**Kick-off: piece-picking robot cell**

A fulfilment operator wants robot cells that take single articles out of warehouse totes, read their codes and put them into order totes. It runs its machines itself and pays for every repair. Its own fitters must be able to change wear parts with hand tools, and we must sell spares singly. We build the whole cell, robot included, 100 a year, as a mid-priced product.

What it has to do:
- Handle articles up to 3 kg: boxes up to 250 mm long, and soft goods in polythene bags, some of which leak air.
- Work with the site's totes, 600 x 400 x 320 mm. It picks down to the floor of a source tote and fills an order tote; a third tote waits inside the cell.
- Read codes on any side of the article. What can't be read or picked up again must be cleared away without a person.
- Handle 400 articles an hour over two shifts, with no pauses to cool.

Where it stands:
- A bay of 3.0 x 4.2 m, under a 3.0 m ceiling. A like cell adjoins one long side. The other long side and one end face walkways, into which doors may open.
- People change totes by hand. Nobody may reach the moving arm (ISO 10218, ISO 13857).
- In a power cut the arm must not sag, and it must still know its position afterwards.

What it connects to:
- Tools fit a flange to ISO 9409-1-31.5-4-M5.
- The site supplies air at 6 bar. Our controls group supplies the cabinet, which stands outside the cell and gives 200 V servo power and 24 V.

We are a machine builder with our own machine shop. At this volume there is no money for moulding or die-casting tools. Our boring head stops at 100 mm, and large sheets don't fit the deburring tumbler.

---

**Reaching the floor of a tote**

The hard case is an article lying on the floor of a 320 mm deep tote. It has to be lifted clear, shown to readers from several sides and set down in another tote. A gantry could lift it, but with three straight axes it can't tilt the article toward a reader. I choose a six-axis arm with a long suction wand.

Hanging the arm from the roof would free the floor. But the shoulder can throw 433 Nm into its mounting, and up there it would shake the lights and cameras on the same frame. So the arm stands on its own steel pedestal, a 160 mm square tube with a 6 mm wall.

The heights follow from the tote. Its stand is 432 mm high and its floor 4 mm thick. The cup's lip hangs 488 mm below the flange, and the flange is 82 mm from the wrist centre. With the cup on the tote floor, the wrist is therefore at 436 + 488 + 82 = 1,006 mm. A 640 mm pedestal puts the shoulder at 1,039 mm, nearly level with it, so almost the whole reach is usable there. That reach is 901 mm from the shoulder, or 981 mm from the base axis. The farthest floor corner of the source tote is 833 mm out.

The lowest fitting beside the wand is 342 mm above the lip, and the tote is 316 mm deep inside. The head stays above the rim until the wand has given way by 26 mm.

**Six joints and what they must hold**

The tool weighs about 2 kg, so the flange carries 5 kg.

- Axis 1 turns about 13 kg m² at full stretch with the wand upright, and its own rotor adds an estimated 7 through 100:1. Its 433 Nm peak gives 433/20 = 22 rad/s², so it reaches 288°/s in 0.23 s. Its 110 mm crossed roller race is rated for 580 Nm of tilt. Axis 2's peak plus 34 kg carried 80 mm out makes 433 + 27 = 460 Nm, and the arm's outward pull at full speed adds about 100, which leaves only some 20 Nm in hand. That is too little on estimated loads: unless weighed parts confirm it, the controller must cap axis 2's peak.
- Axis 2 needs an estimated 175 Nm at full stretch and has 178 Nm continuous. Axis 3 needs an estimated 74 Nm and has 75.
- Axes 4 and 5 each hold a level wand. With the article's centre 125 mm beyond the lip that takes 3 x 9.81 x 0.695 + 2 x 9.81 x 0.3 = 26 Nm, against 28. The tool's weight is a guess and the wrist's own is left out, so this torque must be measured too.
- Axis 6 carries the wand 90 mm off its centre. With the flange's axis level that is about 5 x 9.81 x 0.09 = 4.4 Nm. At 16 kPa its motor gives 2π x 0.008² x 0.018 x 16,000 = 0.116 Nm, or 4.3 after 50:1 at 75%. That misses, so the motor needs a longer stack.

Axes 1, 2, 3 and 6 have frameless motors behind strain wave reducers. The large motor has a 52 mm rotor, 36 mm long. At 16 kPa in the air gap it gives 2π x 0.026² x 0.036 x 16,000 = 2.4 Nm without a pause, which is about 180 Nm after 100:1 at 75%. A housed reducer brings its own mounting flange, and the 136 mm shoulder barrel has no room for it. I screw the bare cup set down through its ring gear. Sixteen M5 screws on a 100 mm circle, at 7.5 kN each, hold 16 x 7,500 x 0.15 x 0.05 = 900 Nm by friction, twice the peak.

Axes 4 and 5 use bought 150 W motors beside the joint, with 1:1 belts to hollow reducers. On axis 4 this leaves the middle free for cables.

The frameless motors have spring-applied brakes that hold 1.5 times the motor's torque. On axis 2 that is 3.6 x 100 = 360 Nm, against 175; on axis 3 1.5 x 100 = 150, against 74; on axis 6 0.174 x 50 = 8.7, against 4.4. A board in the base reads the six resolvers and counts their turns on a backup cell when power fails.

**Links, covers and turned parts**

Base, swing, lower arm, elbow housing and forearm are sand castings in A356-T6. Milling such hollow shapes from solid would turn most of the block to chips, and a die doesn't pay at 100 a year. They part on the arm's middle plane with 1.2° of draft. The 112 and 142 mm reducer seats are beyond our boring head, so they are milled with 0.1 mm more play. The shoulder bearing's 115 mm seat is too, but is drawn with only 0.04 mm of play; it must be opened likewise.

The covers are sintered nylon, which needs no mould. Hubs and trunnions are turned C45. Each reducer alone fixes its link sideways; the bearing opposite slides on its trunnion.

**A wand that gives way**

The wand slides 70 mm against a spring of 39 to 70 N, so the arm needn't know an article's exact height. Suction complicates this. If it acted on the whole 26 mm bore, 75 kPa would lift the plunger with 531 x 0.075 = 40 N and cancel the spring. I lead it through a fixed 12 mm pipe that slides in a seal, which leaves 8.5 N.

The 50 mm bellows cup holds 118 N at 60 kPa on a tight surface, four times the heaviest article. For leaking bags I use a multi-stage ejector, which moves more air. The cup sits on magnets and comes off by hand; in use the vacuum inside its 40 mm seal also presses it on, with 1,257 x 0.06 = 75 N. Three dog screws release the plunger.

**Reading, and clearing what won't read**

The arm holds the article over a glass window with 424 x 554 mm clear. One reader looks up through it, and two more look in from the side.

The arm could carry failures away itself, but not an article it has dropped and can't grip. So a belt-driven crossbar sweeps the table. Its stroke of 545 mm takes it from one edge of the table to just past the other, above a reject tote. A stroke of 460 mm would leave 85 mm of table behind the parked bar, where it clears nothing. Two corner wedges narrow the lane to 387 mm, and the tote's opening is 466 mm long.

The frame is bolted slotted profile, so the depth cameras can be shifted on site; the readers tilt in their yokes. The edges of the large sheet parts are brushed by hand, as the tumbler won't take them.

**People outside, cables inside**

Bought fence panels 2.2 m high, most of them mesh, close the open sides, and a clear wall faces most of the next cell. Mesh of 40 mm needs 200 mm to anything that moves, and the controller's safe zones keep that distance. Above 1.8 m, where the wrist can rise too, they keep 400 mm, as ISO 13857 asks against reaching over a 2.2 m fence. Two locked doors open outward. From outside they unlock only with the arm parked and switched off; an escape release opens them from inside. Two floor scanners and a keyed reset outside prevent a restart with someone inside.

Four cable bundles and an earth wire climb through a 20 mm bore in axis 1 and fill 44% of it. They are loose cores in braid, so each can twist. Plug blocks in the lower arm and forearm let one motor's leads be changed without pulling the trunk. The suction hose stays outside, loose in two rings.

**Building and repairing it**

Each drive is built on the bench. The base goes on the pedestal, then swing, lower arm and elbow. The forearm comes complete with its wrist and is held by six radial screws, so it also comes off as one. Harness, covers, tool, table, frame and fence follow. The base axis ends on a 16 mm steel pin. A runaway bends the pin, which is then driven out from below and replaced.

**Against the brief**

- 3 kg articles: to be tested. At full stretch axes 2 and 3 have only 3 Nm and 1 Nm in hand on estimated loads, so their torque must be measured there, with the wand upright and leaning. A deep article can use that up, so the arm can't hold it there without a pause. Held level, it also tears off the cup: 118 x 0.025 = 2.9 Nm against 3 x 9.81 x 0.125 = 3.7. With such articles the controller keeps the wand within 20° of upright, which spares arm and cup: the cup then bears 3.7 x sin 20° = 1.3 Nm, and the weight leaves it (118 - 28) x 0.025 = 2.3. The cup's magnetic seat, 31 mm higher, bears 3 x 9.81 x 0.156 x sin 20° = 1.6 Nm, and there the vacuum leaves (75 - 28) x 0.02 = 0.9. The magnets must hold the rest; their pull has yet to be worked out. Continuous running over two shifts is missed on axis 6 with the wand level, until its motor is lengthened; otherwise it is to be tested.
- Leaking bags: to be tested.
- Source tote down to its floor: met, though the tubes beside the wand keep the cup's centre about 45 mm off the walls.
- Order tote: its middle is reached. The far corner is about 125 mm out of reach with the wand upright, even with its 90 mm offset turned outward, so articles land toward the near side. For the far corner the arm must lean the wand outward by 14°, which gains 570 x sin 14° = 138 mm.
- Third tote: met; it waits on its own ramp.
- Codes on any side: missed for a code under the cup, which goes to reject. The arm must first set such an article down on the window, where a side reader, tilted down, sees its top at a slant; this costs time and is to be tested. The other sides are to be tested.
- Clearing rejects: met in layout for what lies in front of the bar; limp bags under the brush are to be tested. The bar parks at the table's edge, so no table is left behind it. Missed for what falls on the floor: that needs a person, and the buyer is asked whether one may clear it.
- 400 an hour: to be tested. The hoses limit axes 4 and 6 to 180° either way.
- Bay and ceiling: met, 2.75 x 3.75 m with doors shut, and 2.68 m high.
- Guarding: mesh, locks and scanners are in place; safe zones and stopping distances are to be tested.
- Power cut: holding torque met on axes 1, 2, 3 and 6; the bought brakes of axes 4 and 5 and the turn counting are to be tested.
- Tool flange: met, with four M5 on a 31.5 mm circle and a 20 mm recess. Air at 6 bar, 200 V and 24 V: not shown; the ejector, valves and motor windings must be specified for them.
- Repair with hand tools and single spares: met for cup, plunger and covers; driving out the bonded stop pin is to be tested. So is changing the belts: axis 4's runs round the harness, which must first be unplugged and drawn out. Stators and magnets are bonded in, so a worn motor is changed as a unit.
- Mid price: not costed.

**Next**

The model below has neither the reading from above nor a way to clear the floor. Its release waits for all four steps and for the open changes, sums and tests above.

1. Prove the safe zones, at 200 and at 400 mm.
2. Test the wand's lean, loaded and over the rim.
3. Work out a reader's tilt for the reading from above, then test and time it.
4. Get the buyer's answer; if nobody may clear the floor, work out how to catch or clear what falls.

design.py (build123d, millimetres) builds the pieces and their assembly, and ends with product, the parts list, where each made piece names the folder of its shop programs. Part 1 of 7:

FILE: design.py
"""Piece-picking cell: six-axis arm with a suction wand, scanning table with a crossbar, the frame with its lights and readers, and the fence."""

from dataclasses import dataclass, replace
from functools import cache
from math import acos, asin, atan2, cos, degrees, hypot, radians, sin, tan

from build123d import *


# ---------------------------------------------------------------- axes and pose
# Every link is drawn with x forward, y to the arm's left and z up.
SEAT = 640  # top of the pedestal
SHOULDER_UP, SHOULDER_OUT = 399, 80  # the reach is 901 from the shoulder, 981 from axis 1
LOWER_ARM, ELBOW_UP, FOREARM, WRIST = 448, 42, 451, 82
HEADING, LEAN, ELBOW_ANGLE, TOOL_YAW = -85, -8, -10, 9
WRIST_ANGLE = 90 - LEAN - ELBOW_ANGLE  # the wand hangs plumb
DRAFT = 1.2  # castings part on the arm's middle plane; the foundry delivers them in temper T6
GAP = 2  # between a barrel and its cheeks
SLIP = 0.03  # play of a pilot, taken off the shaft
GRIP = 0.008  # a bearing's journal over its bore
PIN_GRIP, PIN_PLAY = {3: 0.012, 4: 0.02, 5: 0.02, 6: 0.02}, 0.01  # a diamond pin's shank (p6) over its size, and its head (g6) under it
BOND = 0.04  # play of a seat that takes retaining compound
PRINTED = 0.3  # play of a bonded seat in sintered nylon
FLOAT = 0.5  # the shoulder's trunnion centres itself in its bearing before it is screwed down
RANGES = {1: (-170, 170), 2: (-100, 130), 3: (-200, 70), 4: (-270, 270), 5: (-130, 130), 6: (-400, 400)}
CLOCK = 5  # degrees that two screws of a circle stand out of step, so that it fits one way only

# ---------------------------------------------------------------- end stops
OVERRUN = 1  # degrees from the end of a range to its stop
STOP_D, STOP_H, LUG_W = 20, 12, 16  # a buffer on a cheek, and the cast lug that meets it
STOP_1_R, STOP_PIN, STOP_PIN_L, STOP_SEAT, STOP_BOSS_TOP, STOP_BOSS_W = 125, 16, 96, 45, 135, 32
STOP_SLEEVE, STOP_SLEEVE_L, LUG_1_W, LUG_1_R, LUG_1_LOW, LUG_1_ARM = 22, 25, 17, (98, 138), 166, (189, 219)
STOP_2_R, STOP_2_ANGLE, STOP_3_R, LUG_3_ANGLE = 80, -88, 66, 25

# ---------------------------------------------------------------- base
FOOT, FOOT_T, FOOT_R, FOOT_BOLTS, FOOT_PIN = 210, 24, 14, 180, (60, 95)
BASE_R, BASE_H, BASE_WALL = 92, 184, 13
BOX_BACK, BOX_HALF, BOX_LOW, BOX_TOP = -150, 66, 12, 150
PLATE_T, PLATE_MID = 3, 86  # connector plate
BOARD_W, BOARD_H, BOARD_T, BOARD_HOLES, BOARD_LIFT, BOARD_UP = 100, 56, 1.6, (90, 46), 8, 22
BOARD_PLUGS = {"link": (-4, 16), "axes 2 and 3": (16, 15.5), "axes 4 to 6": (16, 23), "axis 1": (33, 16)}
SOCKETS = {"motor": (-29, -30, 25), "signal": (5, -30, 20), "release": (36, -30, 12)}  # x, y, thread
EARTH_AT, LUG_T = (22, -43), 0.8
RIB_X, RIB_LOW, RIB_W, RIB_H = -59, 58, 14, 12  # across the base's inside, for the harness clamp

# ---------------------------------------------------------------- swing
SWING_LOW, BRIDGE_TOP, BRIDGE_FRONT, SWING_FLOOR = 186, 293, 82, 14
SWING_IN, SWING_SEAT, SWING_OUT, SWING_COVER = 79, 93, 127, 13
SWING_CHEEK = ((SHOULDER_OUT, SHOULDER_UP, 67), (26, 312, 71), (8, 257, 63))  # circles x, z, r
SWING_WALL, BRIDGE_WALL, LID_D, LID_HOLE = 9, 15, 100, 78
SKIRT_TOP_R, SKIRT_TOP = 66, 280
ZERO_BLOCK, ZERO_BLOCK_H = (74, 94, 302, 328), 15  # inside the right cheek, in line with the barrel's calibration hole

# ---------------------------------------------------------------- lower arm
BARREL_R, COLUMN_DEEP, COLUMN_HALF, COLUMN_R, COLUMN_WALL = 68, 39, 46, 8, 13
BAND, BLEND, EDGE = 11, 10, 3  # the step at each end of a barrel; inside and outside radii of the castings
PLINTH_TOP, PLINTH_DEEP, PLINTH_FOOT, PLINTH_HALF = 104, 45, 62, 51
BARREL_PAD, BARREL_PAD_END = (6, 30, 56, 86), 74  # on the barrel's right end, beside the plinth
YOKE_TOP, FORK_IN, FORK_SEAT, FORK_OUT, FORK_COVER = 310, 64, 74, 99, 10
FORK_CHEEK = ((0, LOWER_ARM, 54), (0, 268, 44))
FORK_WALL, FORK_WINDOW = 6.5, 62

# ---------------------------------------------------------------- elbow housing, nose and extender
ELBOW_R, TUBE_R, TUBE_END_R, ELBOW_FRONT, ELBOW_WALL = 54, 50, 46, 76, 8
HUMP_BACK, HUMP_HALF, HUMP_TOP, HUMP_COVER = -62, 40, 96, 20
NOSE_D, NOSE_END_D, NOSE_CONE, NOSE_L, NECK, NECK_R = 90, 84, 30, 77, 178, 39
SPINDLE_D, SPINDLE_SEAL, EXTENDER_BORE, EXTENDER_WEB, SPIGOT_D, SPIGOT_L, NOSE_BEARING = 44, 8, 38, 10, 62, 16, "61809"
SPINDLE_SEAL_BACK = SPINDLE_SEAL + 2  # ahead of the reducer, whose grease the seal's lip faces
NOSE_NIP = 0.2  # the nose stands so far off the housing, and so clamps the reducer's flange

# ---------------------------------------------------------------- forearm and wrist
FOREARM_CHEEK = ((FOREARM, 0, 46), (300, 0, 42))
FOREARM_IN, FOREARM_OUT, FOREARM_COVER, FORK_ROOT, FOREARM_WALL = 32, 51, 24, 376, 8
FOREARM_WINDOW, PAD_TOP, PADS = (331, 66, 52), 49, (290, 345)  # window: middle, length, height
WRIST_R, WRIST_HALF, WRIST_BACK, WRIST_FRONT, CAP_T = 34, 30, -32, 67, 7
FLANGE_D, FLANGE_T, FLANGE_RECESS, FLANGE_PCD, FLANGE_PIN = 40, 14, 20, 31.5, 5  # ISO 9409-1-31.5-4-M5
COVER_WALL = 3

# ---------------------------------------------------------------- belt drives of axes 4 and 5
SERVO, SERVO_L, SERVO_PILOT, SERVO_PCD, SERVO_SHAFT, SERVO_NOSE = 40, 95, 30, 46, 8, 19
GEAR_D, GEAR_L, GEAR_FLANGE, GEAR_FLANGE_T, GEAR_PCD = 62, 42, 76, 5, 69
GEAR_OUT, GEAR_PILOT, PILOT_DEPTH, GEAR_BORE, GEAR_SHAFT, GEAR_RATIO = 44, 22, 2.5, 19, 25, 80
GEAR_CUP, GEAR_BOSS, INPUT_BEARING = 26, 17, "6705"  # the input shaft runs in the case's back and in the output's boss
TEETH, BELT_W, PULLEY_W = 36, 6, 9  # HTD 3M
PULLEY_D = 33.6
CENTRES_4, CENTRES_5 = 48, 111  # belts 204 and 330 long
PULLEY_4, PULLEY_5 = 61, 52  # from the reducer's output face to the end of its input shaft
SADDLE_T, SHIM_T, MOTOR_PLATE_T, TENSION = 8, 1.5, 3, 2
SPACER_L = WRIST_HALF + PULLEY_5 - FOREARM_OUT - SERVO_NOSE  # under the plate of motor 5; the right cover is so much deeper than the left

# ---------------------------------------------------------------- harness
PLUG_W, PLUG_L, PLUG_H, PLUG_PITCH, PLUG_TIERS = 60, 30, 20, 14, (5.5, 14.5)
CLAMP_L, CLAMP_W, CLAMP_H, CLAMP_PINCH, EARTH_D = 69, 10, 10, 0.4, 2.5  # a clamp's half; its ways are so much smaller than the bundles
FORK_CLAMP_L = (54, 48.5)  # at its parting face and at its foot
# For each column of the plug blocks: the bundle between a clamp's halves, and the lead under its foot
CLAMP_WAYS = {"Trunk clamp": ((5.5, EARTH_D), (7, 2), (6, 5), (7.5, 3)), "Fork clamp": ((5.5, 2), (6.5, 0), (4, 3), (5, 3)),
              "Forearm clamp": ((0, 0), (6.5, 0), (5.5, 0), (0, 0)), "Wrist clamp": ((2, 0), (4, 0), (2, 0), (2, 0))}
GROMMET_D, GROMMET_WAYS = 20, ((6.5, 0, 3.5), (5.5, 0, -4), (EARTH_D, 5.5, -0.5))  # behind axis 4: diameter, y, z

# ---------------------------------------------------------------- tool: z up from the flange face, marker toward -y
WAND_Y, COLUMN_L, COLUMN_D, COLUMN_BORE, COLUMN_PILOT, DISC_D, DISC_T = -90, 106, 56, 42, 2, 80, 10
HEAD_T, HEAD_PLAN = 6, ((0, 0, 32), (-55, -28, 14), (-52, -126, 14), (90, -128, 14), (90, -48, 14))
MANIFOLD_H, MANIFOLD_BOX, INLET, INLET_D, DUCT = 38, (-28, 80, -140, -66), (52, -104), 46, 24
COIL_AT, COIL_R, GUIDE_ANGLES, GUIDE_W, GUIDE_H, GUIDE_FOOT = (5, -72), 100, (222, 145, 20), 20, 86, 12
SOCKET_D, SOCKET_L, SOCKET_SPIGOT, SOCKET_FLOOR = 54, 42, 26, 12
WAND_D, WAND_WALL, WAND_END, ROD_D, BUSH_L, BUSH_LIP, PISTON_L = 32, 3, -342, 20, 40, 2, 18
ROD_BORE, ROD_PITCH, ROD_THREAD, ROD_NOSE, ROD_RELIEF, BUMPER_T = 13, 1, 7, 3.5, 2, 3  # the piston screws onto the rod
PIPE_D, PIPE_WALL, PIPE_L, PIPE_SEAL = 12, 0.5, 200, (18, 4)  # the vacuum acts on this pipe's section only: 8.5 N against the spring's 39
SEAL_GROOVE_W, SEAL_RIM_T, SEAL_RIM_D = 4.5, 1, 15  # a rim over its groove keeps the seal in the piston
KEY_W, KEY_L, KEY_R, KEYWAY_DEEP = 5, 20, 8, 2.1  # DIN 6885 A, in a window of the bush; its underside's radius
DOG_M, DOG_L, DOG_D, DOG_TIP, DOG_ANGLE, DOG_ROWS = 5, 8, 3.5, 2.5, 30, (8, 20, 32)  # ISO 4028, on the wand's back
TIP_TOP, TIP_H, TIP_D, TIP_FLAT, TIP_SOCKET, TIP_SPIGOT, TIP_SPIGOT_L = -414, 36, 44, 22, 18, 40, 7
PORT_R, PORT_BOSS, PORT_ANGLES, HEAD_PORTS = 27, 8.5, (165, 205, 125), ((92, -126), (92, -104), (92, -82))
TUBE_D, FITTING_STEM, FITTING_STEM_L, GLAND, STUD_L = 10, 8, 14, 16, 5.5
MARKER, MARKER_T, COUPLING_D, COUPLING_H, CUP_D, CUP_H = 40, 3, 52, 14, 50, 24
BUSH_SEAT = 26.6  # bored, as the drawn tube's own bore scatters by 0.3
WAND_STROKE = WAND_END - BUSH_LIP - TIP_TOP
SPRING_WIRE, SPRING_D, SPRING_COILS, SPRING_FREE = 1.8, 24, 22, 245

# ---------------------------------------------------------------- dress pack
BRACKET_T, BRACKET_R, BRACKET_SIDE, BRACKET_LOW, BRACKET_LIP = 5, 7.5, -116, -52, -48
DRESS_RAIL, DRESS_RAIL_Y, DRESS_FROM, DRESS_TO = 30, -156, 60, 345
HOSE_D, HOSE_PITCH, HOSE_UP, RING_D, RING_W, RINGS = 52, 13, 130, 96, 26, (325, 165)
CONDUIT_D, CONDUIT_PITCH, CLIP_AT, CLIP_H = 26, 8, (-66, -22, 215), 16
PINCH, RING_PLAY = 1.2, 6  # the clip is so much smaller than its conduit, and a ring so much wider than the hose

# ---------------------------------------------------------------- pedestal, table and frame
FLOOR_PLATE, PEDESTAL_PLATE, PEDESTAL_T, PEDESTAL_TUBE, PEDESTAL_WALL, ANCHORS = 400, 260, 20, 160, 6, 340
TOP_PLATE_T = 18  # milled flat after welding
TABLE_Z, TABLE_T, TABLE_X, TABLE_Y = 750, 12, (-300, 260), (-912, -232)
TABLE_EDGE = 0.5  # chamfer round the top
GLASS_X, GLASS_Y, GLASS_T, GLASS_R, LEDGE = (-232, 228), (-895, -305), 6, 20, 18
APRON_T, APRON_H, LEG, LEG_SETBACK, PANE_T = 1.5, 300, 40, 110, 5
APRON_X = (TABLE_X[0] + 25, TABLE_X[1])  # the table's left edge overhangs the reject tote's rim
AXIS_Y, AXIS_SIZE, AXIS_X, AXIS_LIFT = -266, 45, (-405, 320), 15
BAR_X, BAR_Z, BAR_Y, BAR_STROKE, BAR_PLATE_T = 240, 782, (-895, -300), 545, 10  # the bar parks at the table's right edge
WEDGE_X, WEDGE_Y, WEDGE_H = 112, 104, 32
WEDGE_LIFT, WEDGE_REBATE = 5, (10, 4)  # over the glass; the far wedge's way past the glass screws
POST, POST_X, LEFT_X, NEAR_Y, FAR_Y, ROOF_Z = 80, 1090, -780, -610, 400, 2600
SIDE_X, SIDE_Y = LEFT_X + POST, -280  # the fourth post stands back under the side beam, and leaves the table's corner free
READER_BAR_Z, LIGHT_Z, LIGHT_AT, LIGHT, LIGHT_T = 1985, 2060, (600, -268), 595, 15
MID_POST_Y, HANGER_Y, HANGER_LOW, STEM_L, BRACE_LOW = -75, -275, 1200, 150, 1830
CAMERA_TILT, CAMERA_Z, CAMERA_HOLES, DUCT_W, DUCT_DEEP = 20, 1440, 95, 40, 50
TOTE_FOOT, TOTE_DOWN = 34, 100  # the tote's foot inside its rim; its place down the ramp
REJECT, REJECT_AT = (300, 500, 220), (-430, -572, 510)  # a low tote at the table's end, 80 wider inside than the lane between the wedges
TOTE_L, TOTE_W, TOTE_H, STAND_T, STAND_H, STAND_L, RAMP_H, RAMP_L, RAMP_TILT = 600, 400, 320, 3, 432, 580, 713, 820, 8
SIDE_RIM, SIDE_LOW = 60, 20  # the frames welded into each side of a stand

# ---------------------------------------------------------------- fence
FENCE_POST, FENCE_H, FENCE_LOW, MESH_BAY, NARROW_BAY, FILLER_BAY, WINDOW_BAY, DOOR_BAY = 60, 2200, 150, 1250, 550, 350, 1500, 850
PANEL_TUBE, PANEL_GAP, PANEL_LUG, PANEL_HOLE, MESH, MESH_WIRE = 20, 5, 3, 10, 40, 3  # ISO 13857 keeps such mesh 200 from what moves
FENCE_ROWS = 925  # from the middle row of screws to the upper and the lower
WING_X = 1290  # the clear wall goes on behind the ramp
DOOR_PIVOT, DOOR_PIN, DOOR_EYE, DOOR_HINGES, DOOR_SWING = (22, -45), 10, 20, (420, 1900), 90
LOCK_Z, CONTROL_Z, SIGNAL_Z, SCANNER_Z = 1040, 1330, 1280, 240


@dataclass(frozen=True)
class Drive:
    """A frameless servo motor with brake and resolver behind a strain wave reducer. The output face is z = 0."""

    size: str
    ratio: int
    d: float  # reducer case
    length: float
    roller: float  # half the width of the crossed rollers
    output: float  # output flange and its pilot recess
    recess: float
    pilot: float  # H7 recess for the motor
    flange_t: float
    can: float
    stator: float
    stack: float
    winding: float
    magnet: float
    shaft: float
    bore: float
    bearing: str
    shield_t: float
    brake: float
    brake_l: float
    resolver_l: float
    case_screws: tuple  # thread, length, count, circle
    output_screws: tuple  # thread, count, circle
    dowel: tuple  # diameter, length, radius
    small_screw: float
    ring: float  # length of the link's ring that the case is screwed to
    notch: float  # the way for the motor's lead through that ring
    lead: float
    lead_slot: float  # in the rim of the motor's housing

    bearing_seat = property(lambda s: BEARINGS[s.bearing][1] + BOND)
    bearing_w = property(lambda s: BEARINGS[s.bearing][2])
    seat_d = property(lambda s: s.d + 0.1 * (s.d > 100))  # a seat too wide for the boring head is milled, and has more play
    face = property(lambda s: -s.length)
    seat = property(lambda s: s.face - s.flange_t)
    wall = property(lambda s: s.face - 3 - s.bearing_w)
    iron = property(lambda s: s.wall - WINDING_GAP - s.winding)
    back = property(lambda s: s.iron - s.stack - s.winding - LEAD_ROOM - 3)
    shield = property(lambda s: s.back - s.shield_t)
    brake_seat = property(lambda s: s.shield + REGISTER)
    resolver_seat = property(lambda s: s.brake_seat - s.brake_l)
    resolver_pilot = property(lambda s: s.stub + 13)
    tail = property(lambda s: s.resolver_seat - s.resolver_l)
    nose = property(lambda s: s.face + 4 + s.length // 4)
    floor = property(lambda s: -(s.length // 2))  # of the boss inside the flexspline's cup
    track = property(lambda s: s.shaft - 5)  # a hollow shaft runs on into a seal in that floor
    hub = property(lambda s: s.stub + 7)  # of the brake, across its flats; brake and disc pass over the resolver's rotor
    stub = property(lambda s: s.shaft - 2)
    body = property(lambda s: s.shaft + (3 if s.shaft > 10 else 2))
    flat = property(lambda s: s.stub / 2 - 0.7)


BEARINGS = {"688": (8, 16, 5), "6802": (15, 24, 5), "6805": (25, 37, 7), "6806": (30, 42, 7), "6807": (35, 47, 7), "61809": (45, 58, 7),
            "6705": (25, 32, 4), "61814": (70, 90, 10), "61818": (90, 115, 13)}
# The base's reducer is the hollow kind, whose 110 race bears 580 Nm of tilt. The others are cup sets of full length, 112, 85 and 55 across,
# screwed down through the ring gear itself: the barrels have no room for a housed unit's mounting flange.
# The motors are tooth-wound, with short end windings; at 16 kPa in the air gap the large ones give 2.4 Nm without a pause, and the middle one 1.0.
HOLLOW = Drive("32H", 100, 142, 47, 4, 110, 44, 118, 8, 88, 76, 36, 4, 52, 35, 25, "6807", 8, 72, 22, 14, (6, 60, 8, 128), (8, 8, 58), (6, 16, 29), 3, 14, 16, 5, 8)
BIG = Drive("32", 100, 112, 55, 4, 82, 40, 90, 8, 88, 76, 36, 4, 52, 25, 0, "6805", 8, 62, 20, 12, (5, 65, 16, 100), (8, 8, 58), (6, 16, 29), 3, 14, 16, 5, 8)
MID = Drive("25", 100, 85, 45, 3.5, 60, 26, 67, 7, 65, 54, 32, 3, 36, 15, 0, "6802", 5, 44, 15, 8, (4, 55, 16, 76), (6, 8, 44), (5, 12, 22), 2.5, 10, 12, 4, 6)
SMALL = Drive("14", 50, 55, 34, 2.5, 36, 7, 38, 5, 41, 32, 18, 3, 16, 8, 0, "688", 5, 32, 13, 8, (3, 40, 6, 48), (3, 6, 13), (3, 8, 13), 2, 12, 10, 4, 6)
WAVE_GAP = 0.5  # behind each motor's rear bearing, which slides in its seat
WINDING_GAP, LEAD_ROOM, STATOR_STEP = 2, 3, 1  # air round the end windings; behind them, for the lead's cores; the stator's shoulder
REGISTER, REGISTER_PLAY = 1.5, 0.02  # the recesses that centre the brake in the end shield, and the resolver in the brake
HUB_SCREWS = 16  # as in the reducer's case; at friction 0.15 each circle holds twice the drive's peak torque


@dataclass(frozen=True)
class Pivot:
    """What a fork's two cheeks carry: a hub for the reducer on the right, a hollow trunnion on the left."""

    bore: float
    web: float
    flange: float
    flange_t: float
    screws: tuple  # thread, length, count, circle
    bearing: str
    way: float
    play: float = SLIP


PIVOT_2 = Pivot(94, SWING_SEAT - SWING_IN, 112, 8, (5, 20, 8, 103), "61818", 82)
PIVOT_3 = Pivot(73, FORK_SEAT - FORK_IN, 88, 7, (4, 16, 8, 80.5), "61814", 63, 0.14)  # its bores are milled, so its pilots have more play
PIVOT_5 = Pivot(GEAR_D, FOREARM_OUT - FOREARM_IN, GEAR_FLANGE, GEAR_FLANGE_T, (3, 12, 8, GEAR_PCD), "6806", 25)

# ================================================================ holes and screws
# Cap screws in the arm are class 12.9. Every screw in the arm, the tool and the crossbar goes in with medium thread locker.
PITCH = {2: 0.4, 2.5: 0.45, 3: 0.5, 4: 0.7, 5: 0.8, 6: 1, 8: 1.25, 10: 1.5, 12: 1.75, 16: 2}
WASHERS = {8: (8.4, 16, 1.6), 12: (13, 24, 2.5)}  # ISO 7089
CLEARANCE = {2: 2.4, 2.5: 2.9, 3: 3.4, 4: 4.5, 5: 5.5, 6: 6.6, 8: 9, 12: 13.5}
HEAD = {2: 3.8, 2.5: 4.5, 3: 5.5, 4: 7, 5: 8.5, 6: 10, 8: 13, 12: 18}
SINK = {2: 4.4, 2.5: 5, 3: 6, 4: 7.5, 5: 9.5, 6: 11, 8: 14, 12: 20}
RIGHT, LEFT, AHEAD, BEHIND, DOWN = Rot(90, 0, 0), Rot(-90, 0, 0), Rot(0, 90, 0), Rot(0, -90, 0), Rot(180, 0, 0)  # z turned to -y, +y, +x, -x, -z


def polar(r, angle, centre=(0, 0)):
    return centre[0] + r * cos(radians(angle)), centre[1] + r * sin(radians(angle))


def circle_of(count, pcd, first=None):
    first = 180 / count if first is None else first
    return tuple(polar(pcd / 2, first + k * 360 / count) for k in range(count))


def clock_angles(count, turn=0, step=CLOCK):
    return [turn + (k + 0.5) * 360 / count + step * ((k == count - 1) - (k == 0)) for k in range(count)]


def clocked(count, pcd, turn=0, step=CLOCK):
    return tuple(polar(pcd / 2, angle) for angle in clock_angles(count, turn, step))


def corners(w, h, x=0, y=0):
    return tuple((x + i * w / 2, y + j * h / 2) for i, j in ((1, 1), (-1, 1), (-1, -1), (1, -1)))


@dataclass(frozen=True)
class Holes:
    """Like holes in one face, whose z points out of the metal. kind: drill, flat (bottomed), tap or ream.
    sunk: depth of a counterbore of diameter sink; without it, a countersink."""

    kind: str
    d: float
    depth: float
    face: Location
    spots: tuple = ((0, 0),)
    through: bool = False
    sink: float = 0
    sunk: float = 0
    fine: float = 0

    pitch = property(lambda s: s.fine or PITCH[s.d])
    drill = property(lambda s: round(s.d - s.pitch + 0.001, 2 if s.d <= 3 else 1) if s.kind == "tap" else s.d)
    drilled = property(lambda s: s.depth + (0 if s.through else 2 * s.pitch if s.kind == "tap" else 1 if s.kind == "ream" else 0))

    def at(self, place):
        return replace(self, face=place * self.face)

    def places(self):
        return [self.face * Pos(*spot) for spot in self.spots]

    def threads(self):
        return [{"male": False, "d": self.d, "pitch": self.pitch, "from": list(p.position), "to": list((p * Pos(0, 0, -self.depth)).position)}
                for p in self.places()]


@dataclass(frozen=True)
class Screws:
    """Like screws whose heads bear on one face; grip is what they clamp."""

    d: float
    length: float
    grip: float
    face: Location
    spots: tuple = ((0, 0),)
    standard: str = "ISO4762"

    label = property(lambda s: f"{s.standard} M{s.d:g}x{s.length:g}")

    def at(self, place):
        return replace(self, face=place * self.face)

    def places(self):
        return [self.face * Pos(*spot) for spot in self.spots]

    def clear(self, sunk=0, depth=None):
        return Holes("drill", CLEARANCE[self.d], (depth or self.grip) + sunk, self.face * Pos(0, 0, sunk), self.spots, True,
                     SINK[self.d] if sunk else 0, sunk)

    def washer_places(self):
        return [place * Pos(0, 0, -WASHERS[self.d][2]) for place in self.places()]

    def spot_faced(self, sunk):
        """Clearance holes, each with a seat for a washer."""
        _, outside, t = WASHERS[self.d]
        return Holes("drill", CLEARANCE[self.d], self.grip - t + sunk, self.face * Pos(0, 0, sunk - t), self.spots, True, outside + 1, sunk)

    def tapped(self, through=0):
        depth = through or round(self.length - self.grip + 2 * PITCH[self.d], 1)
        return Holes("tap", self.d, depth, self.face * Pos(0, 0, -self.grip), self.spots, bool(through))


def drill(*patterns):
    """Cuts the holes into the part that is being built."""
    cutters = []
    for h in patterns:
        r, tip = h.d / 2, 0 if h.through or h.kind == "flat" else h.drill / 2 * tan(radians(31))
        mouth = [(0, 0), (h.sink / 2, 0), (h.sink / 2, -h.sunk), (r, -h.sunk)] if h.sunk else [(0, 0), (r, 0)]
        mouth = [(0, 0), (h.sink / 2, 0), (r, r - h.sink / 2)] if h.sink and not h.sunk else mouth
        end = [(h.drill / 2, -h.depth), (h.drill / 2, -h.drilled)] if h.drilled > h.depth else []
        cutter = solid_of([*mouth, (r, -h.depth), *end, (0, -h.drilled - tip)])
        cutters += [place * cutter for place in h.places()]
    add(cutters, mode=Mode.SUBTRACT)


# ================================================================ sketches
def broken(points):
    """The outline with its corners cut: a third number on a point is the size of its chamfer."""
    out = []
    for before, p, after in zip([points[-1], *points], points, [*points[1:], points[0]]):
        for q in (before, after) if len(p) > 2 else (None,):
            share = p[2] / hypot(q[0] - p[0], q[1] - p[1]) if q else 0
            out.append((p[0] + (q[0] - p[0]) * share, p[1] + (q[1] - p[1]) * share) if q else tuple(p))
    return [p for p, q in zip(out, [*out[1:], out[0]]) if hypot(p[0] - q[0], p[1] - q[1]) > 1e-6]


def shape(points, plane=Plane.XZ, r=0):
    """A polygon; on the default plane it is the half section (radius, z) of a turned piece."""
    points = broken(points)
    area = sum(p[0] * q[1] - q[0] * p[1] for p, q in zip(points, [*points[1:], points[0]]))
    with BuildSketch(plane) as sketch:
        Polygon(*(points if area > 0 else points[::-1]), align=None)
        if r:
            fillet(sketch.vertices(), r)
    return sketch.sketch


def solid_of(points):
    with BuildPart() as part:
        revolve(shape(points), Axis.Z)
    return part.part


def sleeve(outside, inside, z0, z1, edge=0):
    cut = (edge,) if edge else ()
    return [(inside / 2, z0), (outside / 2, z0, *cut), (outside / 2, z1, *cut), (inside / 2, z1)]


def side(y):
    """The plane (x, z) at y, looking to the arm's right."""
    return Plane.XZ.offset(-y)


def tangent(a, b):
    """The outward direction of the side that runs from circle a to circle b, counterclockwise."""
    return degrees(atan2(b[1] - a[1], b[0] - a[0]) - acos((a[2] - b[2]) / hypot(b[0] - a[0], b[1] - a[1])))


def wrap(circles, plane, grow=0):
    """The outline of a band laid round circles (x, y, r), given counterclockwise."""
    circles = [(x, y, r + grow) for x, y, r in circles]
    with BuildSketch(plane) as sketch:
        with BuildLine():
            for before, c, after in zip([circles[-1], *circles], circles, [*circles[1:], circles[0]]):
                start, end = tangent(before, c), tangent(c, after)
                CenterArc(c[:2], c[2], start, (end - start) % 360)
                Line(polar(c[2], end, c), polar(after[2], end, after))
        make_face()
    return sketch.sketch


def disc(d, plane, *spots):
    with BuildSketch(plane) as sketch:
        with Locations(*(spots or [(0, 0)])):
            Circle(d / 2)
    return sketch.sketch


def oblong(x0, x1, y0, y1, plane=Plane.XY, r=0):
    return shape([(x0, y0), (x1, y0), (x1, y1), (x0, y1)], plane, r)


def block(x0, x1, y0, y1, z0, z1, r=0):
    with BuildPart() as part:
        extrude(oblong(x0, x1, y0, y1, Plane.XY.offset(z0)), z1 - z0)
        if r:
            fillet(part.edges(), r)
    return part.part


def keyed(d, flat, z):
    """A round hole or shaft with a flat toward +x."""
    with BuildSketch(Plane.XY.offset(z)) as sketch:
        Circle(d / 2)
        split(bisect_by=Plane.YZ.offset(flat), keep=Keep.BOTTOM)
    return sketch.sketch


def leaning(depth):
    return depth * tan(radians(DRAFT))


def on_arc(circle, angle, inset):
    return (*polar(circle[2] - inset, angle, circle), angle)


def on_side(a, b, share, inset):
    angle = tangent(a, b)
    p, q = polar(a[2] - inset, angle, a), polar(b[2] - inset, angle, b)
    return p[0] + (q[0] - p[0]) * share, p[1] + (q[1] - p[1]) * share, angle


def blend(part, r):
    """Rounds the edges that the last feature made on the right half of a casting."""
    fillet([e for e in part.edges(Select.NEW) if e.center().Y < -1], r)


def blend_inside(part, r, where=lambda p: True):
    """Rounds the sharp inside corners of a casting, each if its middle lies where it is wanted."""
    solid, found = part.part.solid(), []
    sides = [(edge, face) for face in solid.faces() for edge in face.edges()]
    for edge in solid.edges():
        p = edge @ 0.5
        normals = [face.normal_at(p) for e, face in sides if e.is_same(edge)] if edge.length > 3 and where(p) else []
        if len(normals) == 2 and normals[0].get_angle(normals[1]) > 25 and solid.is_inside(p + (normals[0] - normals[1]).normalized() * 0.3):
            found.append(edge)
    fillet(found, r)


def plug_at(x, y, z, angle):
    """A set screw that shuts a calibration hole; angle: its direction in the side view."""
    return Screws(6, 5, -1.2, Pos(x, y, z) * Rot(0, 90 - angle, 0) * Pos(0, 0, -0.2), standard="ISO4026")


def zero_mark(face):
    """A dimple."""
    return Holes("drill", 3, 1.5, face)


def overrun(r):
    """Degrees between the middles of a lug and a buffer, r from their axis, at the end of the range."""
    return degrees(asin((STOP_D + LUG_W) / 2 / r)) + OVERRUN


def stop_lug(r, angle, end):
    """A rib on the left half of a barrel."""
    with BuildPart() as part:
        extrude(wrap([(*polar(at, angle), LUG_W / 2) for at in (r - LUG_W, r)], side(0), leaning(end - STOP_H / 2)), end, dir=(0, 1, 0), taper=DRAFT)
    return part.part


def both_sides(holes):
    """The holes of the right cheek, and their mirror image in the left one."""
    y = holes.face.position.Y
    x, z = holes.face.position.X, holes.face.position.Z
    return [holes, replace(holes, face=Pos(x, -y, z) * LEFT, spots=tuple((u, -v) for u, v in holes.spots))]


# ================================================================ drive units
def case_screws(u):
    d, length, count, pcd = u.case_screws
    grip = length - 2 * d
    return Screws(d, length, grip, Pos(0, 0, u.seat + grip), clocked(count, pcd, 90, -CLOCK))  # the wide gap is at the lead's notch


def output_screws(u, grip, length):
    d, count, pcd = u.output_screws
    return Screws(d, length, grip, Pos(0, 0, grip), circle_of(count, pcd))


def shield_screws(u):
    return Screws(u.small_screw, {3: 14, 2.5: 12, 2: 10}[u.small_screw], u.shield_t, Pos(0, 0, u.shield) * DOWN, circle_of(4, (u.can + u.stator) / 2))


def brake_screws(u):
    return Screws(u.small_screw, {3: 30, 2.5: 25, 2: 20}[u.small_screw], u.brake_l + 3, Pos(0, 0, u.resolver_seat - 3) * DOWN,
                  circle_of(3, u.brake - 2 * u.small_screw - 1, 30))


def lead_exit(u):
    """Where the stator's lead passes the housing's outside."""
    return Pos(0, u.can / 2, u.back + 3.5 + u.lead / 2) * LEFT


def lead_slot_depth(u):
    return u.lead + 5


def make_lead_bush(u):
    """Sits on the stator's lead, and slides with it into the open slot in the housing's rim; its lips grip the wall, and the end shield shuts it in."""
    half, lip, top = u.lead_slot / 2, 0.8, u.back + lead_slot_depth(u)
    with BuildPart() as wall:
        revolve(shape(sleeve(u.can, u.stator, u.back, top)), Axis.Z)
        add(block(-half, half, 0, u.can, u.back, top), mode=Mode.SUBTRACT)
        revolve(shape(sleeve(u.stator, 0, u.back, u.back + 3)), Axis.Z)  # the end shield's spigot
    with BuildPart() as part:
        revolve(shape(sleeve(u.can + 2 * lip, u.stator - 2 * lip, u.back, top)), Axis.Z)
        add(block(-half - 1.5, half + 1.5, 0, u.can, u.back, top), mode=Mode.INTERSECT)
        add(wall.part, mode=Mode.SUBTRACT)
        drill(Holes("drill", u.lead, u.can / 2, lead_exit(u) * Pos(0, 0, lip), through=True))
    return part.part


def output_holes(u):
    d, count, pcd = u.output_screws
    return Holes("tap", d, 2 * d + 2, Pos(0, 0, 0), circle_of(count, pcd))


def dowel_hole(dowel, face, through=0):
    """For one half of the pin that clocks an output flange."""
    d, length, r = dowel
    return Holes("ream", d, through or length / 2 + 0.5, face, ((r, 0),), bool(through))


def make_diamond_pin(d, length, shank):
    """Its head is relieved along x, toward the pilot or round pin that it pairs with, so that their distance may stray."""
    with BuildPart() as part:
        add(make_pin(d - PIN_PLAY, length))
        revolve(shape(sleeve(d + PIN_GRIP[d], 0, 0.5, shank)), Axis.Z)
        with BuildSketch(Plane.XY.offset(shank)):
            Circle(d)
            Polygon((0, -0.62 * d), (0.4 * d, 0), (0, 0.62 * d), (-0.4 * d, 0), mode=Mode.SUBTRACT)
        extrude(amount=length - shank, mode=Mode.SUBTRACT)
    return part.part


def make_dowel(dowel):
    """Beside a pilot, a pin only clocks: it is a diamond pin."""
    d, length, _ = dowel
    return make_diamond_pin(d, length, length / 2 - 0.5)


def dowel_place(dowel):
    """Its shank is pressed into the piece above the face, and its head slips into the one below."""
    return Pos(dowel[2], 0, dowel[1] / 2) * DOWN


def race(u):
    """Radius, height and half width of the crossed rollers."""
    return u.output / 2, -4.5 - u.roller, u.roller


def make_ring_gear(u):
    r, z, w = race(u)
    with BuildPart() as part:
        revolve(shape([(r + 0.2, -4), (r + 2.5, -4), (r + 2.5, -1), (u.d / 2 - SLIP / 2, -1, 0.4), (u.d / 2 - SLIP / 2, u.face, 0.5),
                       (u.pilot / 2, u.face), (u.pilot / 2, u.face + 3.5),
                       (r + 0.2, u.face + 3.5), (r + 0.2, z - w + 0.2), (r + w, z), (r + 0.2, z + w - 0.2)]), Axis.Z)
        screws = case_screws(u)
        drill(screws.clear(-1 - screws.face.position.Z))
    return part.part


def make_flexspline(u):
    r, z, w = race(u)
    seal, way = u.track / 2 + 3.5, u.track / 2 + 1
    middle = [(seal, u.floor), (seal, u.floor + 4), (way, u.floor + 4), (way, -3.5)] if u.bore else [(0, u.floor), (0, -3.5)]
    with BuildPart() as part:
        revolve(shape([(u.recess / 2, -3.5), (u.recess / 2, 0), (r, 0, 0.3), (r, z + w + 0.1), (r - w - 0.1, z), (r, z - w - 0.1),
                       (r, u.face + 4), (r - 1, u.face + 4), (r - 1, z - w - 0.5), (r - 3, z - w - 0.5), (r - 3, u.floor), *middle]), Axis.Z)
        drill(output_holes(u), dowel_hole(u.dowel, Pos(0, 0, 0)))
    return part.part


def make_rollers(u):
    r, z, w = race(u)
    with BuildPart() as part:
        revolve(shape([(r - w, z), (r, z - w), (r + w, z), (r, z + w)]), Axis.Z)
    return part.part


def make_wave_generator(u):
    with BuildPart() as part:
        revolve(shape(sleeve(u.output - 2.2, 0, u.face + 4, u.nose, 0.5)), Axis.Z)
        extrude(keyed(u.stub + BOND, u.flat + BOND / 2, u.face), u.length, mode=Mode.SUBTRACT)
    return part.part


def make_lip_seal(shaft, outside, width):
    """Drawn slack: its lip is smaller than the shaft, and its rim larger than the bore."""
    a, b = shaft / 2 - min(0.045 * (outside - shaft), 0.6), outside / 2 + 0.015 * (outside - shaft)
    with BuildPart() as part:
        revolve(shape([(a, 0.8), (a + 0.8, 0), (b, 0, 0.3), (b, width), (b - 0.7, width), (b - 0.7, 1), (a + 1.1, 1), (a + 0.6, width - 0.5),
                       (a, width - 0.5)]), Axis.Z)
    return part.part


def make_ring(name, outer):
    d, outside, w = BEARINGS[name]
    r, ball = (d + (outside - d) * 0.317) / 2, (outside - d) / 20
    land, floor = r + 0.25 * outer, r - ball + 0.05 * outer
    track = [(land, w / 2 + land - floor), (floor, w / 2), (land, w / 2 - land + floor)]
    back = [(outside / 2, 0, 0.3), (outside / 2, w, 0.3)] if outer else [(d / 2, 0), (d / 2, w)]
    with BuildPart() as part:
        revolve(shape([*back, (land, w), *track, (land, 0)]), Axis.Z)
    return part.part


def motor_housing_section(u):
    seal, lip, top = u.shaft / 2 + 3.5, u.shaft / 2 + 2.5, u.face + 3
    return [(lip, u.face - 1), (seal, u.face - 1), (seal, top, 0.4), ((u.pilot - SLIP) / 2, top, 0.5), ((u.pilot - SLIP) / 2, u.face),
            (u.d / 2 - 0.2, u.face, 0.4),
            (u.d / 2 - 0.2, u.seat, 0.6), (u.can / 2, u.seat), (u.can / 2, u.back, 0.5), (u.stator / 2, u.back, 0.4), (u.stator / 2, u.iron),
            (u.stator / 2 - STATOR_STEP, u.iron),
            (u.stator / 2 - STATOR_STEP, u.wall), (u.bearing_seat / 2, u.wall, 0.4), (u.bearing_seat / 2, u.face - 3), (lip, u.face - 3)]


def motor_housing_holes(u):
    screws = case_screws(u)
    return [Holes("drill", CLEARANCE[screws.d], u.flange_t, Pos(0, 0, u.face), screws.spots, True), shield_screws(u).tapped()]


def make_motor_housing(u):
    with BuildPart() as part:
        revolve(shape(motor_housing_section(u)), Axis.Z)
        add(block(-u.lead_slot / 2, u.lead_slot / 2, 0, u.can, u.back, u.back + lead_slot_depth(u)), mode=Mode.SUBTRACT)
        drill(*motor_housing_holes(u))
    return part.part


def end_shield_section(u):
    top, lip = u.back + 3, u.shaft / 2 + 2.5
    floor = top - u.bearing_w - WAVE_GAP
    return [(lip, floor), (u.bearing_seat / 2, floor), (u.bearing_seat / 2, top, 0.4), ((u.stator - SLIP) / 2, top, 0.5),
            ((u.stator - SLIP) / 2, u.back), (u.can / 2, u.back), (u.can / 2, u.shield, 0.4), (u.brake / 2, u.shield, 0.3),
            (u.brake / 2, u.brake_seat), (lip, u.brake_seat)]


def end_shield_holes(u):
    return [shield_screws(u).clear(), brake_screws(u).tapped(u.shield_t + 3 - REGISTER)]


def make_end_shield(u):
    with BuildPart() as part:
        revolve(shape(end_shield_section(u)), Axis.Z)
        drill(*end_shield_holes(u))
    return part.part


def make_wave_spring(u):
    """Presses the rear bearing's outer ring forward; drawn flat, and 0.2 into that ring."""
    floor = u.back + 3 - u.bearing_w - WAVE_GAP
    with BuildPart() as part:
        revolve(shape(sleeve(BEARINGS[u.bearing][1] - 0.4, u.shaft + 5, floor, floor + WAVE_GAP + 0.2)), Axis.Z)
    return part.part


def motor_shaft_section(u, stock=0):
    stub, journal, body, track = u.stub / 2, (u.shaft + GRIP) / 2 + stock, u.body / 2, u.track / 2 + stock
    front = [(u.bore / 2, u.floor + 5), (track, u.floor + 5, 0.5 + stock), (track, u.nose)] if u.bore else [(0, u.nose)]
    return [*front, (stub, u.nose, 0.4), (stub, u.face + 4), (journal, u.face + 4, 0.5 + stock), (journal, u.wall), (body, u.wall),
            (body, u.back + 3), (journal, u.back + 3), (journal, u.brake_seat - 1, 0.5 + stock), (stub, u.brake_seat - 1), (stub, u.tail, 0.4),
            (u.bore / 2, u.tail)]


def shaft_flats(u):
    return (u.face + 4, u.nose), (u.tail, u.brake_seat - 1)


def make_motor_shaft(u):
    with BuildPart() as part:
        revolve(shape(motor_shaft_section(u)), Axis.Z)
        for z0, z1 in shaft_flats(u):
            add(block(u.flat, u.shaft, -u.shaft, u.shaft, z0, z1), mode=Mode.SUBTRACT)
    return part.part


def make_stator(u):
    windings = u.stator - 2 * (STATOR_STEP + WINDING_GAP)
    with BuildPart() as part:
        revolve(shape(sleeve(u.stator - BOND, u.magnet + 1, u.iron - u.stack, u.iron)), Axis.Z)
        revolve(shape(sleeve(windings, u.magnet + 4, u.iron - u.stack - u.winding, u.iron + u.winding, 1.5)), Axis.Z)  # end windings
    return part.part


def make_magnet_rotor(u):
    with BuildPart() as part:
        revolve(shape(sleeve(u.magnet, u.body + 0.06, u.iron - u.stack, u.iron, 0.3)), Axis.Z)
    return part.part


def hexagon(flats, z):
    with BuildSketch(Plane.XY.offset(z)) as sketch:
        RegularPolygon(flats / 2, 6, major_radius=False)
    return sketch.sketch


def make_brake(u):
    """Its springs clamp the disc between the armature and the brake's own counter plate."""
    room, eye = u.brake / 2 - 2 * u.small_screw - 1, u.hub / 2 / cos(radians(30)) + 0.5
    top, low, outside, pilot = u.brake_seat, u.resolver_seat, (u.brake - REGISTER_PLAY) / 2, u.resolver_pilot / 2
    with BuildPart() as part:
        revolve(shape([(eye, top), (outside, top, 0.3), (outside, low, 0.4), (pilot, low, 0.3), (pilot, low + REGISTER + 0.2),
                       (u.hub / 2, low + REGISTER + 0.2), (u.hub / 2, top - 6), (eye, top - 6), (eye, top - 5.2), (room, top - 5.2), (room, top - 2),
                       (eye, top - 2)]), Axis.Z)
        drill(brake_screws(u).clear())
    return part.part


def make_brake_disc(u):
    """Slides on its hub; drawn released, with 0.1 of air on each face."""
    with BuildPart() as part:
        extrude(disc(u.brake - 4 * u.small_screw - 3, Plane.XY.offset(u.brake_seat - 5.1)), 3)
        extrude(hexagon(u.hub + 0.06, u.brake_seat - 5.1), 3, mode=Mode.SUBTRACT)
    return part.part


def make_brake_hub(u):
    with BuildPart() as part:
        extrude(hexagon(u.hub, u.brake_seat - 5.5), 4.5)
        extrude(keyed(u.stub + BOND, u.flat + BOND / 2, u.tail), -u.tail, mode=Mode.SUBTRACT)
    return part.part


def make_resolver(u):
    top, body, bore, pilot = u.resolver_seat, u.brake / 2 - 2 * u.small_screw - 1, u.stub / 2 + 3.3, (u.resolver_pilot - REGISTER_PLAY) / 2
    with BuildPart() as part:
        revolve(shape([(bore, top + REGISTER), (pilot, top + REGISTER, 0.3), (pilot, top), (u.brake / 2, top), (u.brake / 2, top - 3), (body, top - 3),
                       (body, u.tail, 0.5), (bore, u.tail)]), Axis.Z)
        drill(brake_screws(u).clear())
    return part.part


def make_resolver_rotor(u):
    with BuildPart() as part:
        extrude(disc(u.stub + 6, Plane.XY.offset(u.tail)), u.resolver_l - 1)
        extrude(keyed(u.stub + BOND, u.flat + BOND / 2, u.tail), u.resolver_l, mode=Mode.SUBTRACT)
    return part.part


# ---------------------------------------------------------------- hubs and trunnions: z = 0 is the seat on the cheek
def pivot_screws(p):
    d, length, count, pcd = p.screws
    return Screws(d, length, p.flange_t, Pos(0, 0, p.flange_t), clocked(count, pcd))


def rim_screws(p):
    """A hub's, which carry the joint's torque."""
    return replace(pivot_screws(p), spots=clocked(HUB_SCREWS, p.screws[3]))


def hub_screws(p, u):
    grip = p.flange_t + p.web + GAP
    return output_screws(u, grip, grip + 11).at(Pos(0, 0, -p.web - GAP))


def hub_section(p, u):
    face, way = -p.web - GAP, u.recess / 2 - 4
    return [(way, p.flange_t, 0.5), (p.flange / 2, p.flange_t, 0.5), (p.flange / 2, 0), ((p.bore - p.play) / 2, 0),
            ((p.bore - p.play) / 2, -p.web, 0.8), (u.output / 2, -p.web),
            (u.output / 2, face, 0.3), ((u.recess - SLIP) / 2, face), ((u.recess - SLIP) / 2, face - 3, 0.5), (way, face - 3)]


def hub_holes(p, u):
    screws = hub_screws(p, u)
    return [rim_screws(p).clear(), screws.clear(), dowel_hole(u.dowel, screws.face, screws.grip)]


def make_hub(p, u):
    with BuildPart() as part:
        revolve(shape(hub_section(p, u)), Axis.Z)
        drill(*hub_holes(p, u))
    return part.part


def trunnion_section(p):
    """The bearing's inner ring slides on it and has no shoulder, so that the reducer alone locates the link."""
    d, _, w = BEARINGS[p.bearing]
    end = -p.web - GAP - w
    return [(p.way / 2, p.flange_t, 3), (p.flange / 2, p.flange_t, 0.5), (p.flange / 2, 0), ((p.bore - p.play) / 2, 0),
            ((p.bore - p.play) / 2, -p.web, 0.5), ((d - SLIP) / 2, -p.web), ((d - SLIP) / 2, end, 0.6), (p.way / 2, end, 1)]


def make_trunnion(p):
    with BuildPart() as part:
        revolve(shape(trunnion_section(p)), Axis.Z)
        drill(pivot_screws(p).clear())
    return part.part


def liner_section(outside, length):
    return [(outside / 2 - 1.3, 0), (outside / 2 + 2, 0, 0.5), (outside / 2 + 2, -2), (outside / 2 - 0.1, -2), (outside / 2 - 0.1, -length),
            (outside / 2 - 1.3, -length)]


def make_forearm_liner():
    """Keeps the harness off the spinning hollow shaft."""
    with BuildPart() as part:
        revolve(shape(liner_section(LINER_4, LINER_4_L)), Axis.Z)
    return part.part


def base_liner_section():
    r = LINER_1 / 2
    return [(r - LINER_WALL, -LINER_1_L, 0.4), (r, -LINER_1_L, 0.3), (r, 0), (r - LINER_WALL, 0, 0.4)]


def make_base_liner():
    """The same for axis 1; it hangs free for most of its length, so it is a metal tube."""
    with BuildPart() as part:
        revolve(shape(base_liner_section()), Axis.Z)
    return part.part


# ---------------------------------------------------------------- hollow reducers, servo motors and belts of axes 4 and 5
GEAR_SEATS = {4: GEAR_FLANGE_T - GEAR_L, 5: WRIST_HALF - FOREARM_OUT}  # the flange is at the case's back, or round its middle
GEAR_OUTPUT = Holes("tap", 4, 9.5, Pos(0, 0, 0), circle_of(6, 30))
GEAR_DOWEL = (4, 8, 15)
SERVO_HOLES = Holes("tap", 3, 7, Pos(0, 0, 0), circle_of(4, SERVO_PCD))

def make_wrist_ring_gear(seat):
    r, case, back = GEAR_OUT / 2, (GEAR_D - SLIP) / 2, seat - GEAR_FLANGE_T
    _, d, w = BEARINGS[INPUT_BEARING]
    tail = [(GEAR_D / 2 - 1, back), (GEAR_D / 2 - 1, -GEAR_L, 0.5)] * (back > -GEAR_L)
    with BuildPart() as part:
        revolve(shape([(r + 0.2, -1), (case, -1, 0.5), (case, seat), (GEAR_FLANGE / 2, seat), (GEAR_FLANGE / 2, back), *tail,
                       (d / 2, -GEAR_L), (d / 2, w - GEAR_L), (d / 2 - 1, w - GEAR_L), (d / 2 - 1, w + 1.5 - GEAR_L), (r + 0.2, w + 1.5 - GEAR_L),
                       (r + 0.2, -9), (r + 3, -6), (r + 0.2, -3)]), Axis.Z)
        drill(Holes("drill", CLEARANCE[3], GEAR_FLANGE_T, Pos(0, 0, seat), clocked(8, GEAR_PCD), True))
    return part.part


def make_wrist_flexspline():
    r, rim = GEAR_OUT / 2, 6 - GEAR_L
    _, d, w = BEARINGS[INPUT_BEARING]
    with BuildPart() as part:
        revolve(shape([(GEAR_BORE / 2, 2), ((GEAR_PILOT - SLIP) / 2, 2, 0.3), ((GEAR_PILOT - SLIP) / 2, 0), (r, 0), (r, -3), (r + 2.8, -6), (r, -9),
                       (r, rim), (r - 0.8, rim), (r - 0.8, rim + GEAR_CUP), (r - 3, rim + GEAR_CUP), (r - 3, -GEAR_BOSS), (d / 2, -GEAR_BOSS),
                       (d / 2, w - GEAR_BOSS), (d / 2 - 1, w - GEAR_BOSS), (d / 2 - 1, w + 0.3 - GEAR_BOSS), (GEAR_BORE / 2, w + 0.3 - GEAR_BOSS)]), Axis.Z)
        drill(GEAR_OUTPUT, dowel_hole(GEAR_DOWEL, Pos(0, 0, 0)))
    return part.part


def make_wrist_wave_generator(end):
    with BuildPart() as part:
        revolve(shape(sleeve(GEAR_SHAFT, GEAR_BORE, -end, BEARINGS[INPUT_BEARING][2] - GEAR_BOSS)), Axis.Z)
        revolve(shape(sleeve(GEAR_OUT - 1.8, GEAR_BORE, 6.5 - GEAR_L, 13.5 - GEAR_L, 0.4)), Axis.Z)
        add(block(GEAR_SHAFT / 2 - 1, GEAR_SHAFT, -GEAR_SHAFT, GEAR_SHAFT, -end, PULLEY_W - end), mode=Mode.SUBTRACT)
    return part.part


def servo_section(z):
    return shape([(x, y, 1.5) for x, y in corners(SERVO, SERVO)], Plane.XY.offset(z))


def make_servo_stator():
    with BuildPart() as part:
        extrude(servo_section(0), -58)
        extrude(disc(SERVO_PILOT, Plane.XY), 2)
        revolve(shape([(0, 2), (SERVO_SHAFT / 2 + 0.05, 2), (SERVO_SHAFT / 2 + 0.05, -12), (9.4, -12), (9.4, -52), (SERVO_SHAFT / 2 + 0.05, -52),
                       (SERVO_SHAFT / 2 + 0.05, -58), (0, -58)]), Axis.Z, mode=Mode.SUBTRACT)
        drill(SERVO_HOLES)
    return part.part


def make_servo_end(z0, z1):
    """The brake or the resolver behind the stator."""
    with BuildPart() as part:
        extrude(servo_section(z0), z1 - z0)
        extrude(disc(SERVO_SHAFT + 0.2, Plane.XY.offset(z1)), max(z0, 3 - SERVO_L) - z1, mode=Mode.SUBTRACT)
    return part.part


def make_servo_rotor():
    with BuildPart() as part:
        revolve(shape(sleeve(SERVO_SHAFT, 0, 4 - SERVO_L, SERVO_NOSE, 0.3)), Axis.Z)
        revolve(shape(sleeve(18, 0, -51.8, -12.2)), Axis.Z)
        add(block(SERVO_SHAFT / 2 - 1, SERVO_SHAFT, -SERVO_SHAFT, SERVO_SHAFT, SERVO_NOSE - PULLEY_W - 1, SERVO_NOSE), mode=Mode.SUBTRACT)
    return part.part


def make_pulley(bore, flanges=()):
    """Only the motors' have flanges, so that a belt slips onto the reducer's from its end."""
    with BuildPart() as part:
        with BuildSketch():
            Circle(PULLEY_D / 2)
            with PolarLocations(PULLEY_D / 2 - 0.3, TEETH):
                Circle(0.9, mode=Mode.SUBTRACT)
        extrude(amount=PULLEY_W)
        for z in flanges:
            extrude(disc(PULLEY_D + 4, Plane.XY.offset(z)), 1)
        extrude(keyed(bore + BOND, (bore + BOND) / 2 - 1, 0), PULLEY_W, mode=Mode.SUBTRACT)
    return part.part


def make_belt(centres):
    wheels = ((0, 0, PULLEY_D / 2), (centres, 0, PULLEY_D / 2))
    plane = Plane.XY.offset((PULLEY_W - BELT_W) / 2)
    with BuildPart() as part:
        extrude(wrap(wheels, plane, 1.3), BELT_W)
        extrude(wrap(wheels, plane), BELT_W, mode=Mode.SUBTRACT)
    return part.part


def servo_screws(t):
    return Screws(3, t + 5 + (t + 5) % 2 * 1, t, Pos(0, 0, t), SERVO_HOLES.spots[:3])


def servo_slots():
    """The wrist's motor slides in these to tension its belt."""
    with BuildSketch() as sketch:
        SlotCenterToCenter(TENSION, SERVO_PILOT + 0.4)
        with Locations(*servo_screws(1).spots):
            SlotCenterToCenter(TENSION, CLEARANCE[3])
    return sketch.sketch


# The elbow's belt goes on with the saddle down on the rim; shims under its two ears then lift it to the belt's tension.
SADDLE_UP, EAR_T = HUMP_TOP - ELBOW_UP - CENTRES_4, 8  # the housing's rim above the motor's axis; the saddle's -x is up
SADDLE_SCREWS = Screws(3, 16, EAR_T + SHIM_T, Pos(-SADDLE_UP - SHIM_T - EAR_T, 0, SADDLE_T / 2) * BEHIND, ((0, 28), (0, -28)))
MOTOR_PLATE_SCREWS = Screws(4, 22, MOTOR_PLATE_T + SPACER_L, Pos(0, 0, MOTOR_PLATE_T), ((0, 31), (0, -31)))


def saddle_outline():
    ear, half = -SADDLE_UP - SHIM_T, SERVO / 2 + 1.5
    eye = GROMMET_D / 2 + 7
    points = [(CENTRES_4 + eye, eye), (half, eye), (half, half), (ear, half), (ear, 32), (ear - EAR_T, 32), (ear - EAR_T, half), (-half, half)]
    return shape([*points, *((x, -y) for x, y in points[::-1])], Plane.XY, 1.6)


def saddle_holes():
    return [servo_screws(SADDLE_T).clear(), SADDLE_SCREWS.clear(depth=EAR_T)]


def make_motor_saddle():
    """Its tongue reaches down behind the hollow shaft, and holds the harness between axes 3 and 4."""
    with BuildPart() as part:
        extrude(saddle_outline(), SADDLE_T)
        extrude(disc(SERVO_PILOT + 0.4, Plane.XY), SADDLE_T, mode=Mode.SUBTRACT)
        extrude(disc(GROMMET_D, Plane.XY, (CENTRES_4, 0)), SADDLE_T, mode=Mode.SUBTRACT)
        drill(*saddle_holes())
    return part.part


def make_grommet():
    """Slit open for the bundles; the saddle's eye squeezes it shut on them."""
    r = GROMMET_D / 2 + 0.3
    with BuildPart() as part:
        revolve(shape([(0, -2), (r + 2, -2), (r + 2, 0), (r, 0), (r, SADDLE_T, 1), (0, SADDLE_T)]), Axis.Z)
        drill(*(Holes("drill", d, SADDLE_T + 2, Pos(-z, y, SADDLE_T), through=True) for d, y, z in GROMMET_WAYS))
    return part.part


def make_shim():
    """Slotted, so that it goes in under a slack screw; drawn as peeled for a belt of nominal length."""
    with BuildPart() as part:
        extrude(oblong(-5, 4, -3.5, 3.5, r=1), SHIM_T)
        extrude(wrap(((0, 0, CLEARANCE[3] / 2), (5, 0, CLEARANCE[3] / 2)), Plane.XY), SHIM_T, mode=Mode.SUBTRACT)
    return part.part


def make_motor_plate():
    with BuildPart() as part:
        extrude(wrap(((9, 32, 4), (-9, 32, 4), (-22, 19, 4), (-22, -19, 4), (-9, -32, 4), (9, -32, 4), (24, -19, 4), (24, 19, 4)), Plane.XY),
                MOTOR_PLATE_T)
        extrude(servo_slots(), MOTOR_PLATE_T, mode=Mode.SUBTRACT)
        drill(MOTOR_PLATE_SCREWS.clear(depth=MOTOR_PLATE_T))
    return part.part


# ================================================================ where the parts sit in their links
DRIVE_1 = Pos(0, 0, SWING_LOW)
DRIVE_2 = Pos(0, GAP - SWING_IN, 0) * RIGHT
DRIVE_3 = Pos(0, GAP - FORK_IN, 0) * RIGHT
DRIVE_6 = Pos(WRIST - FLANGE_T, 0, 0) * AHEAD
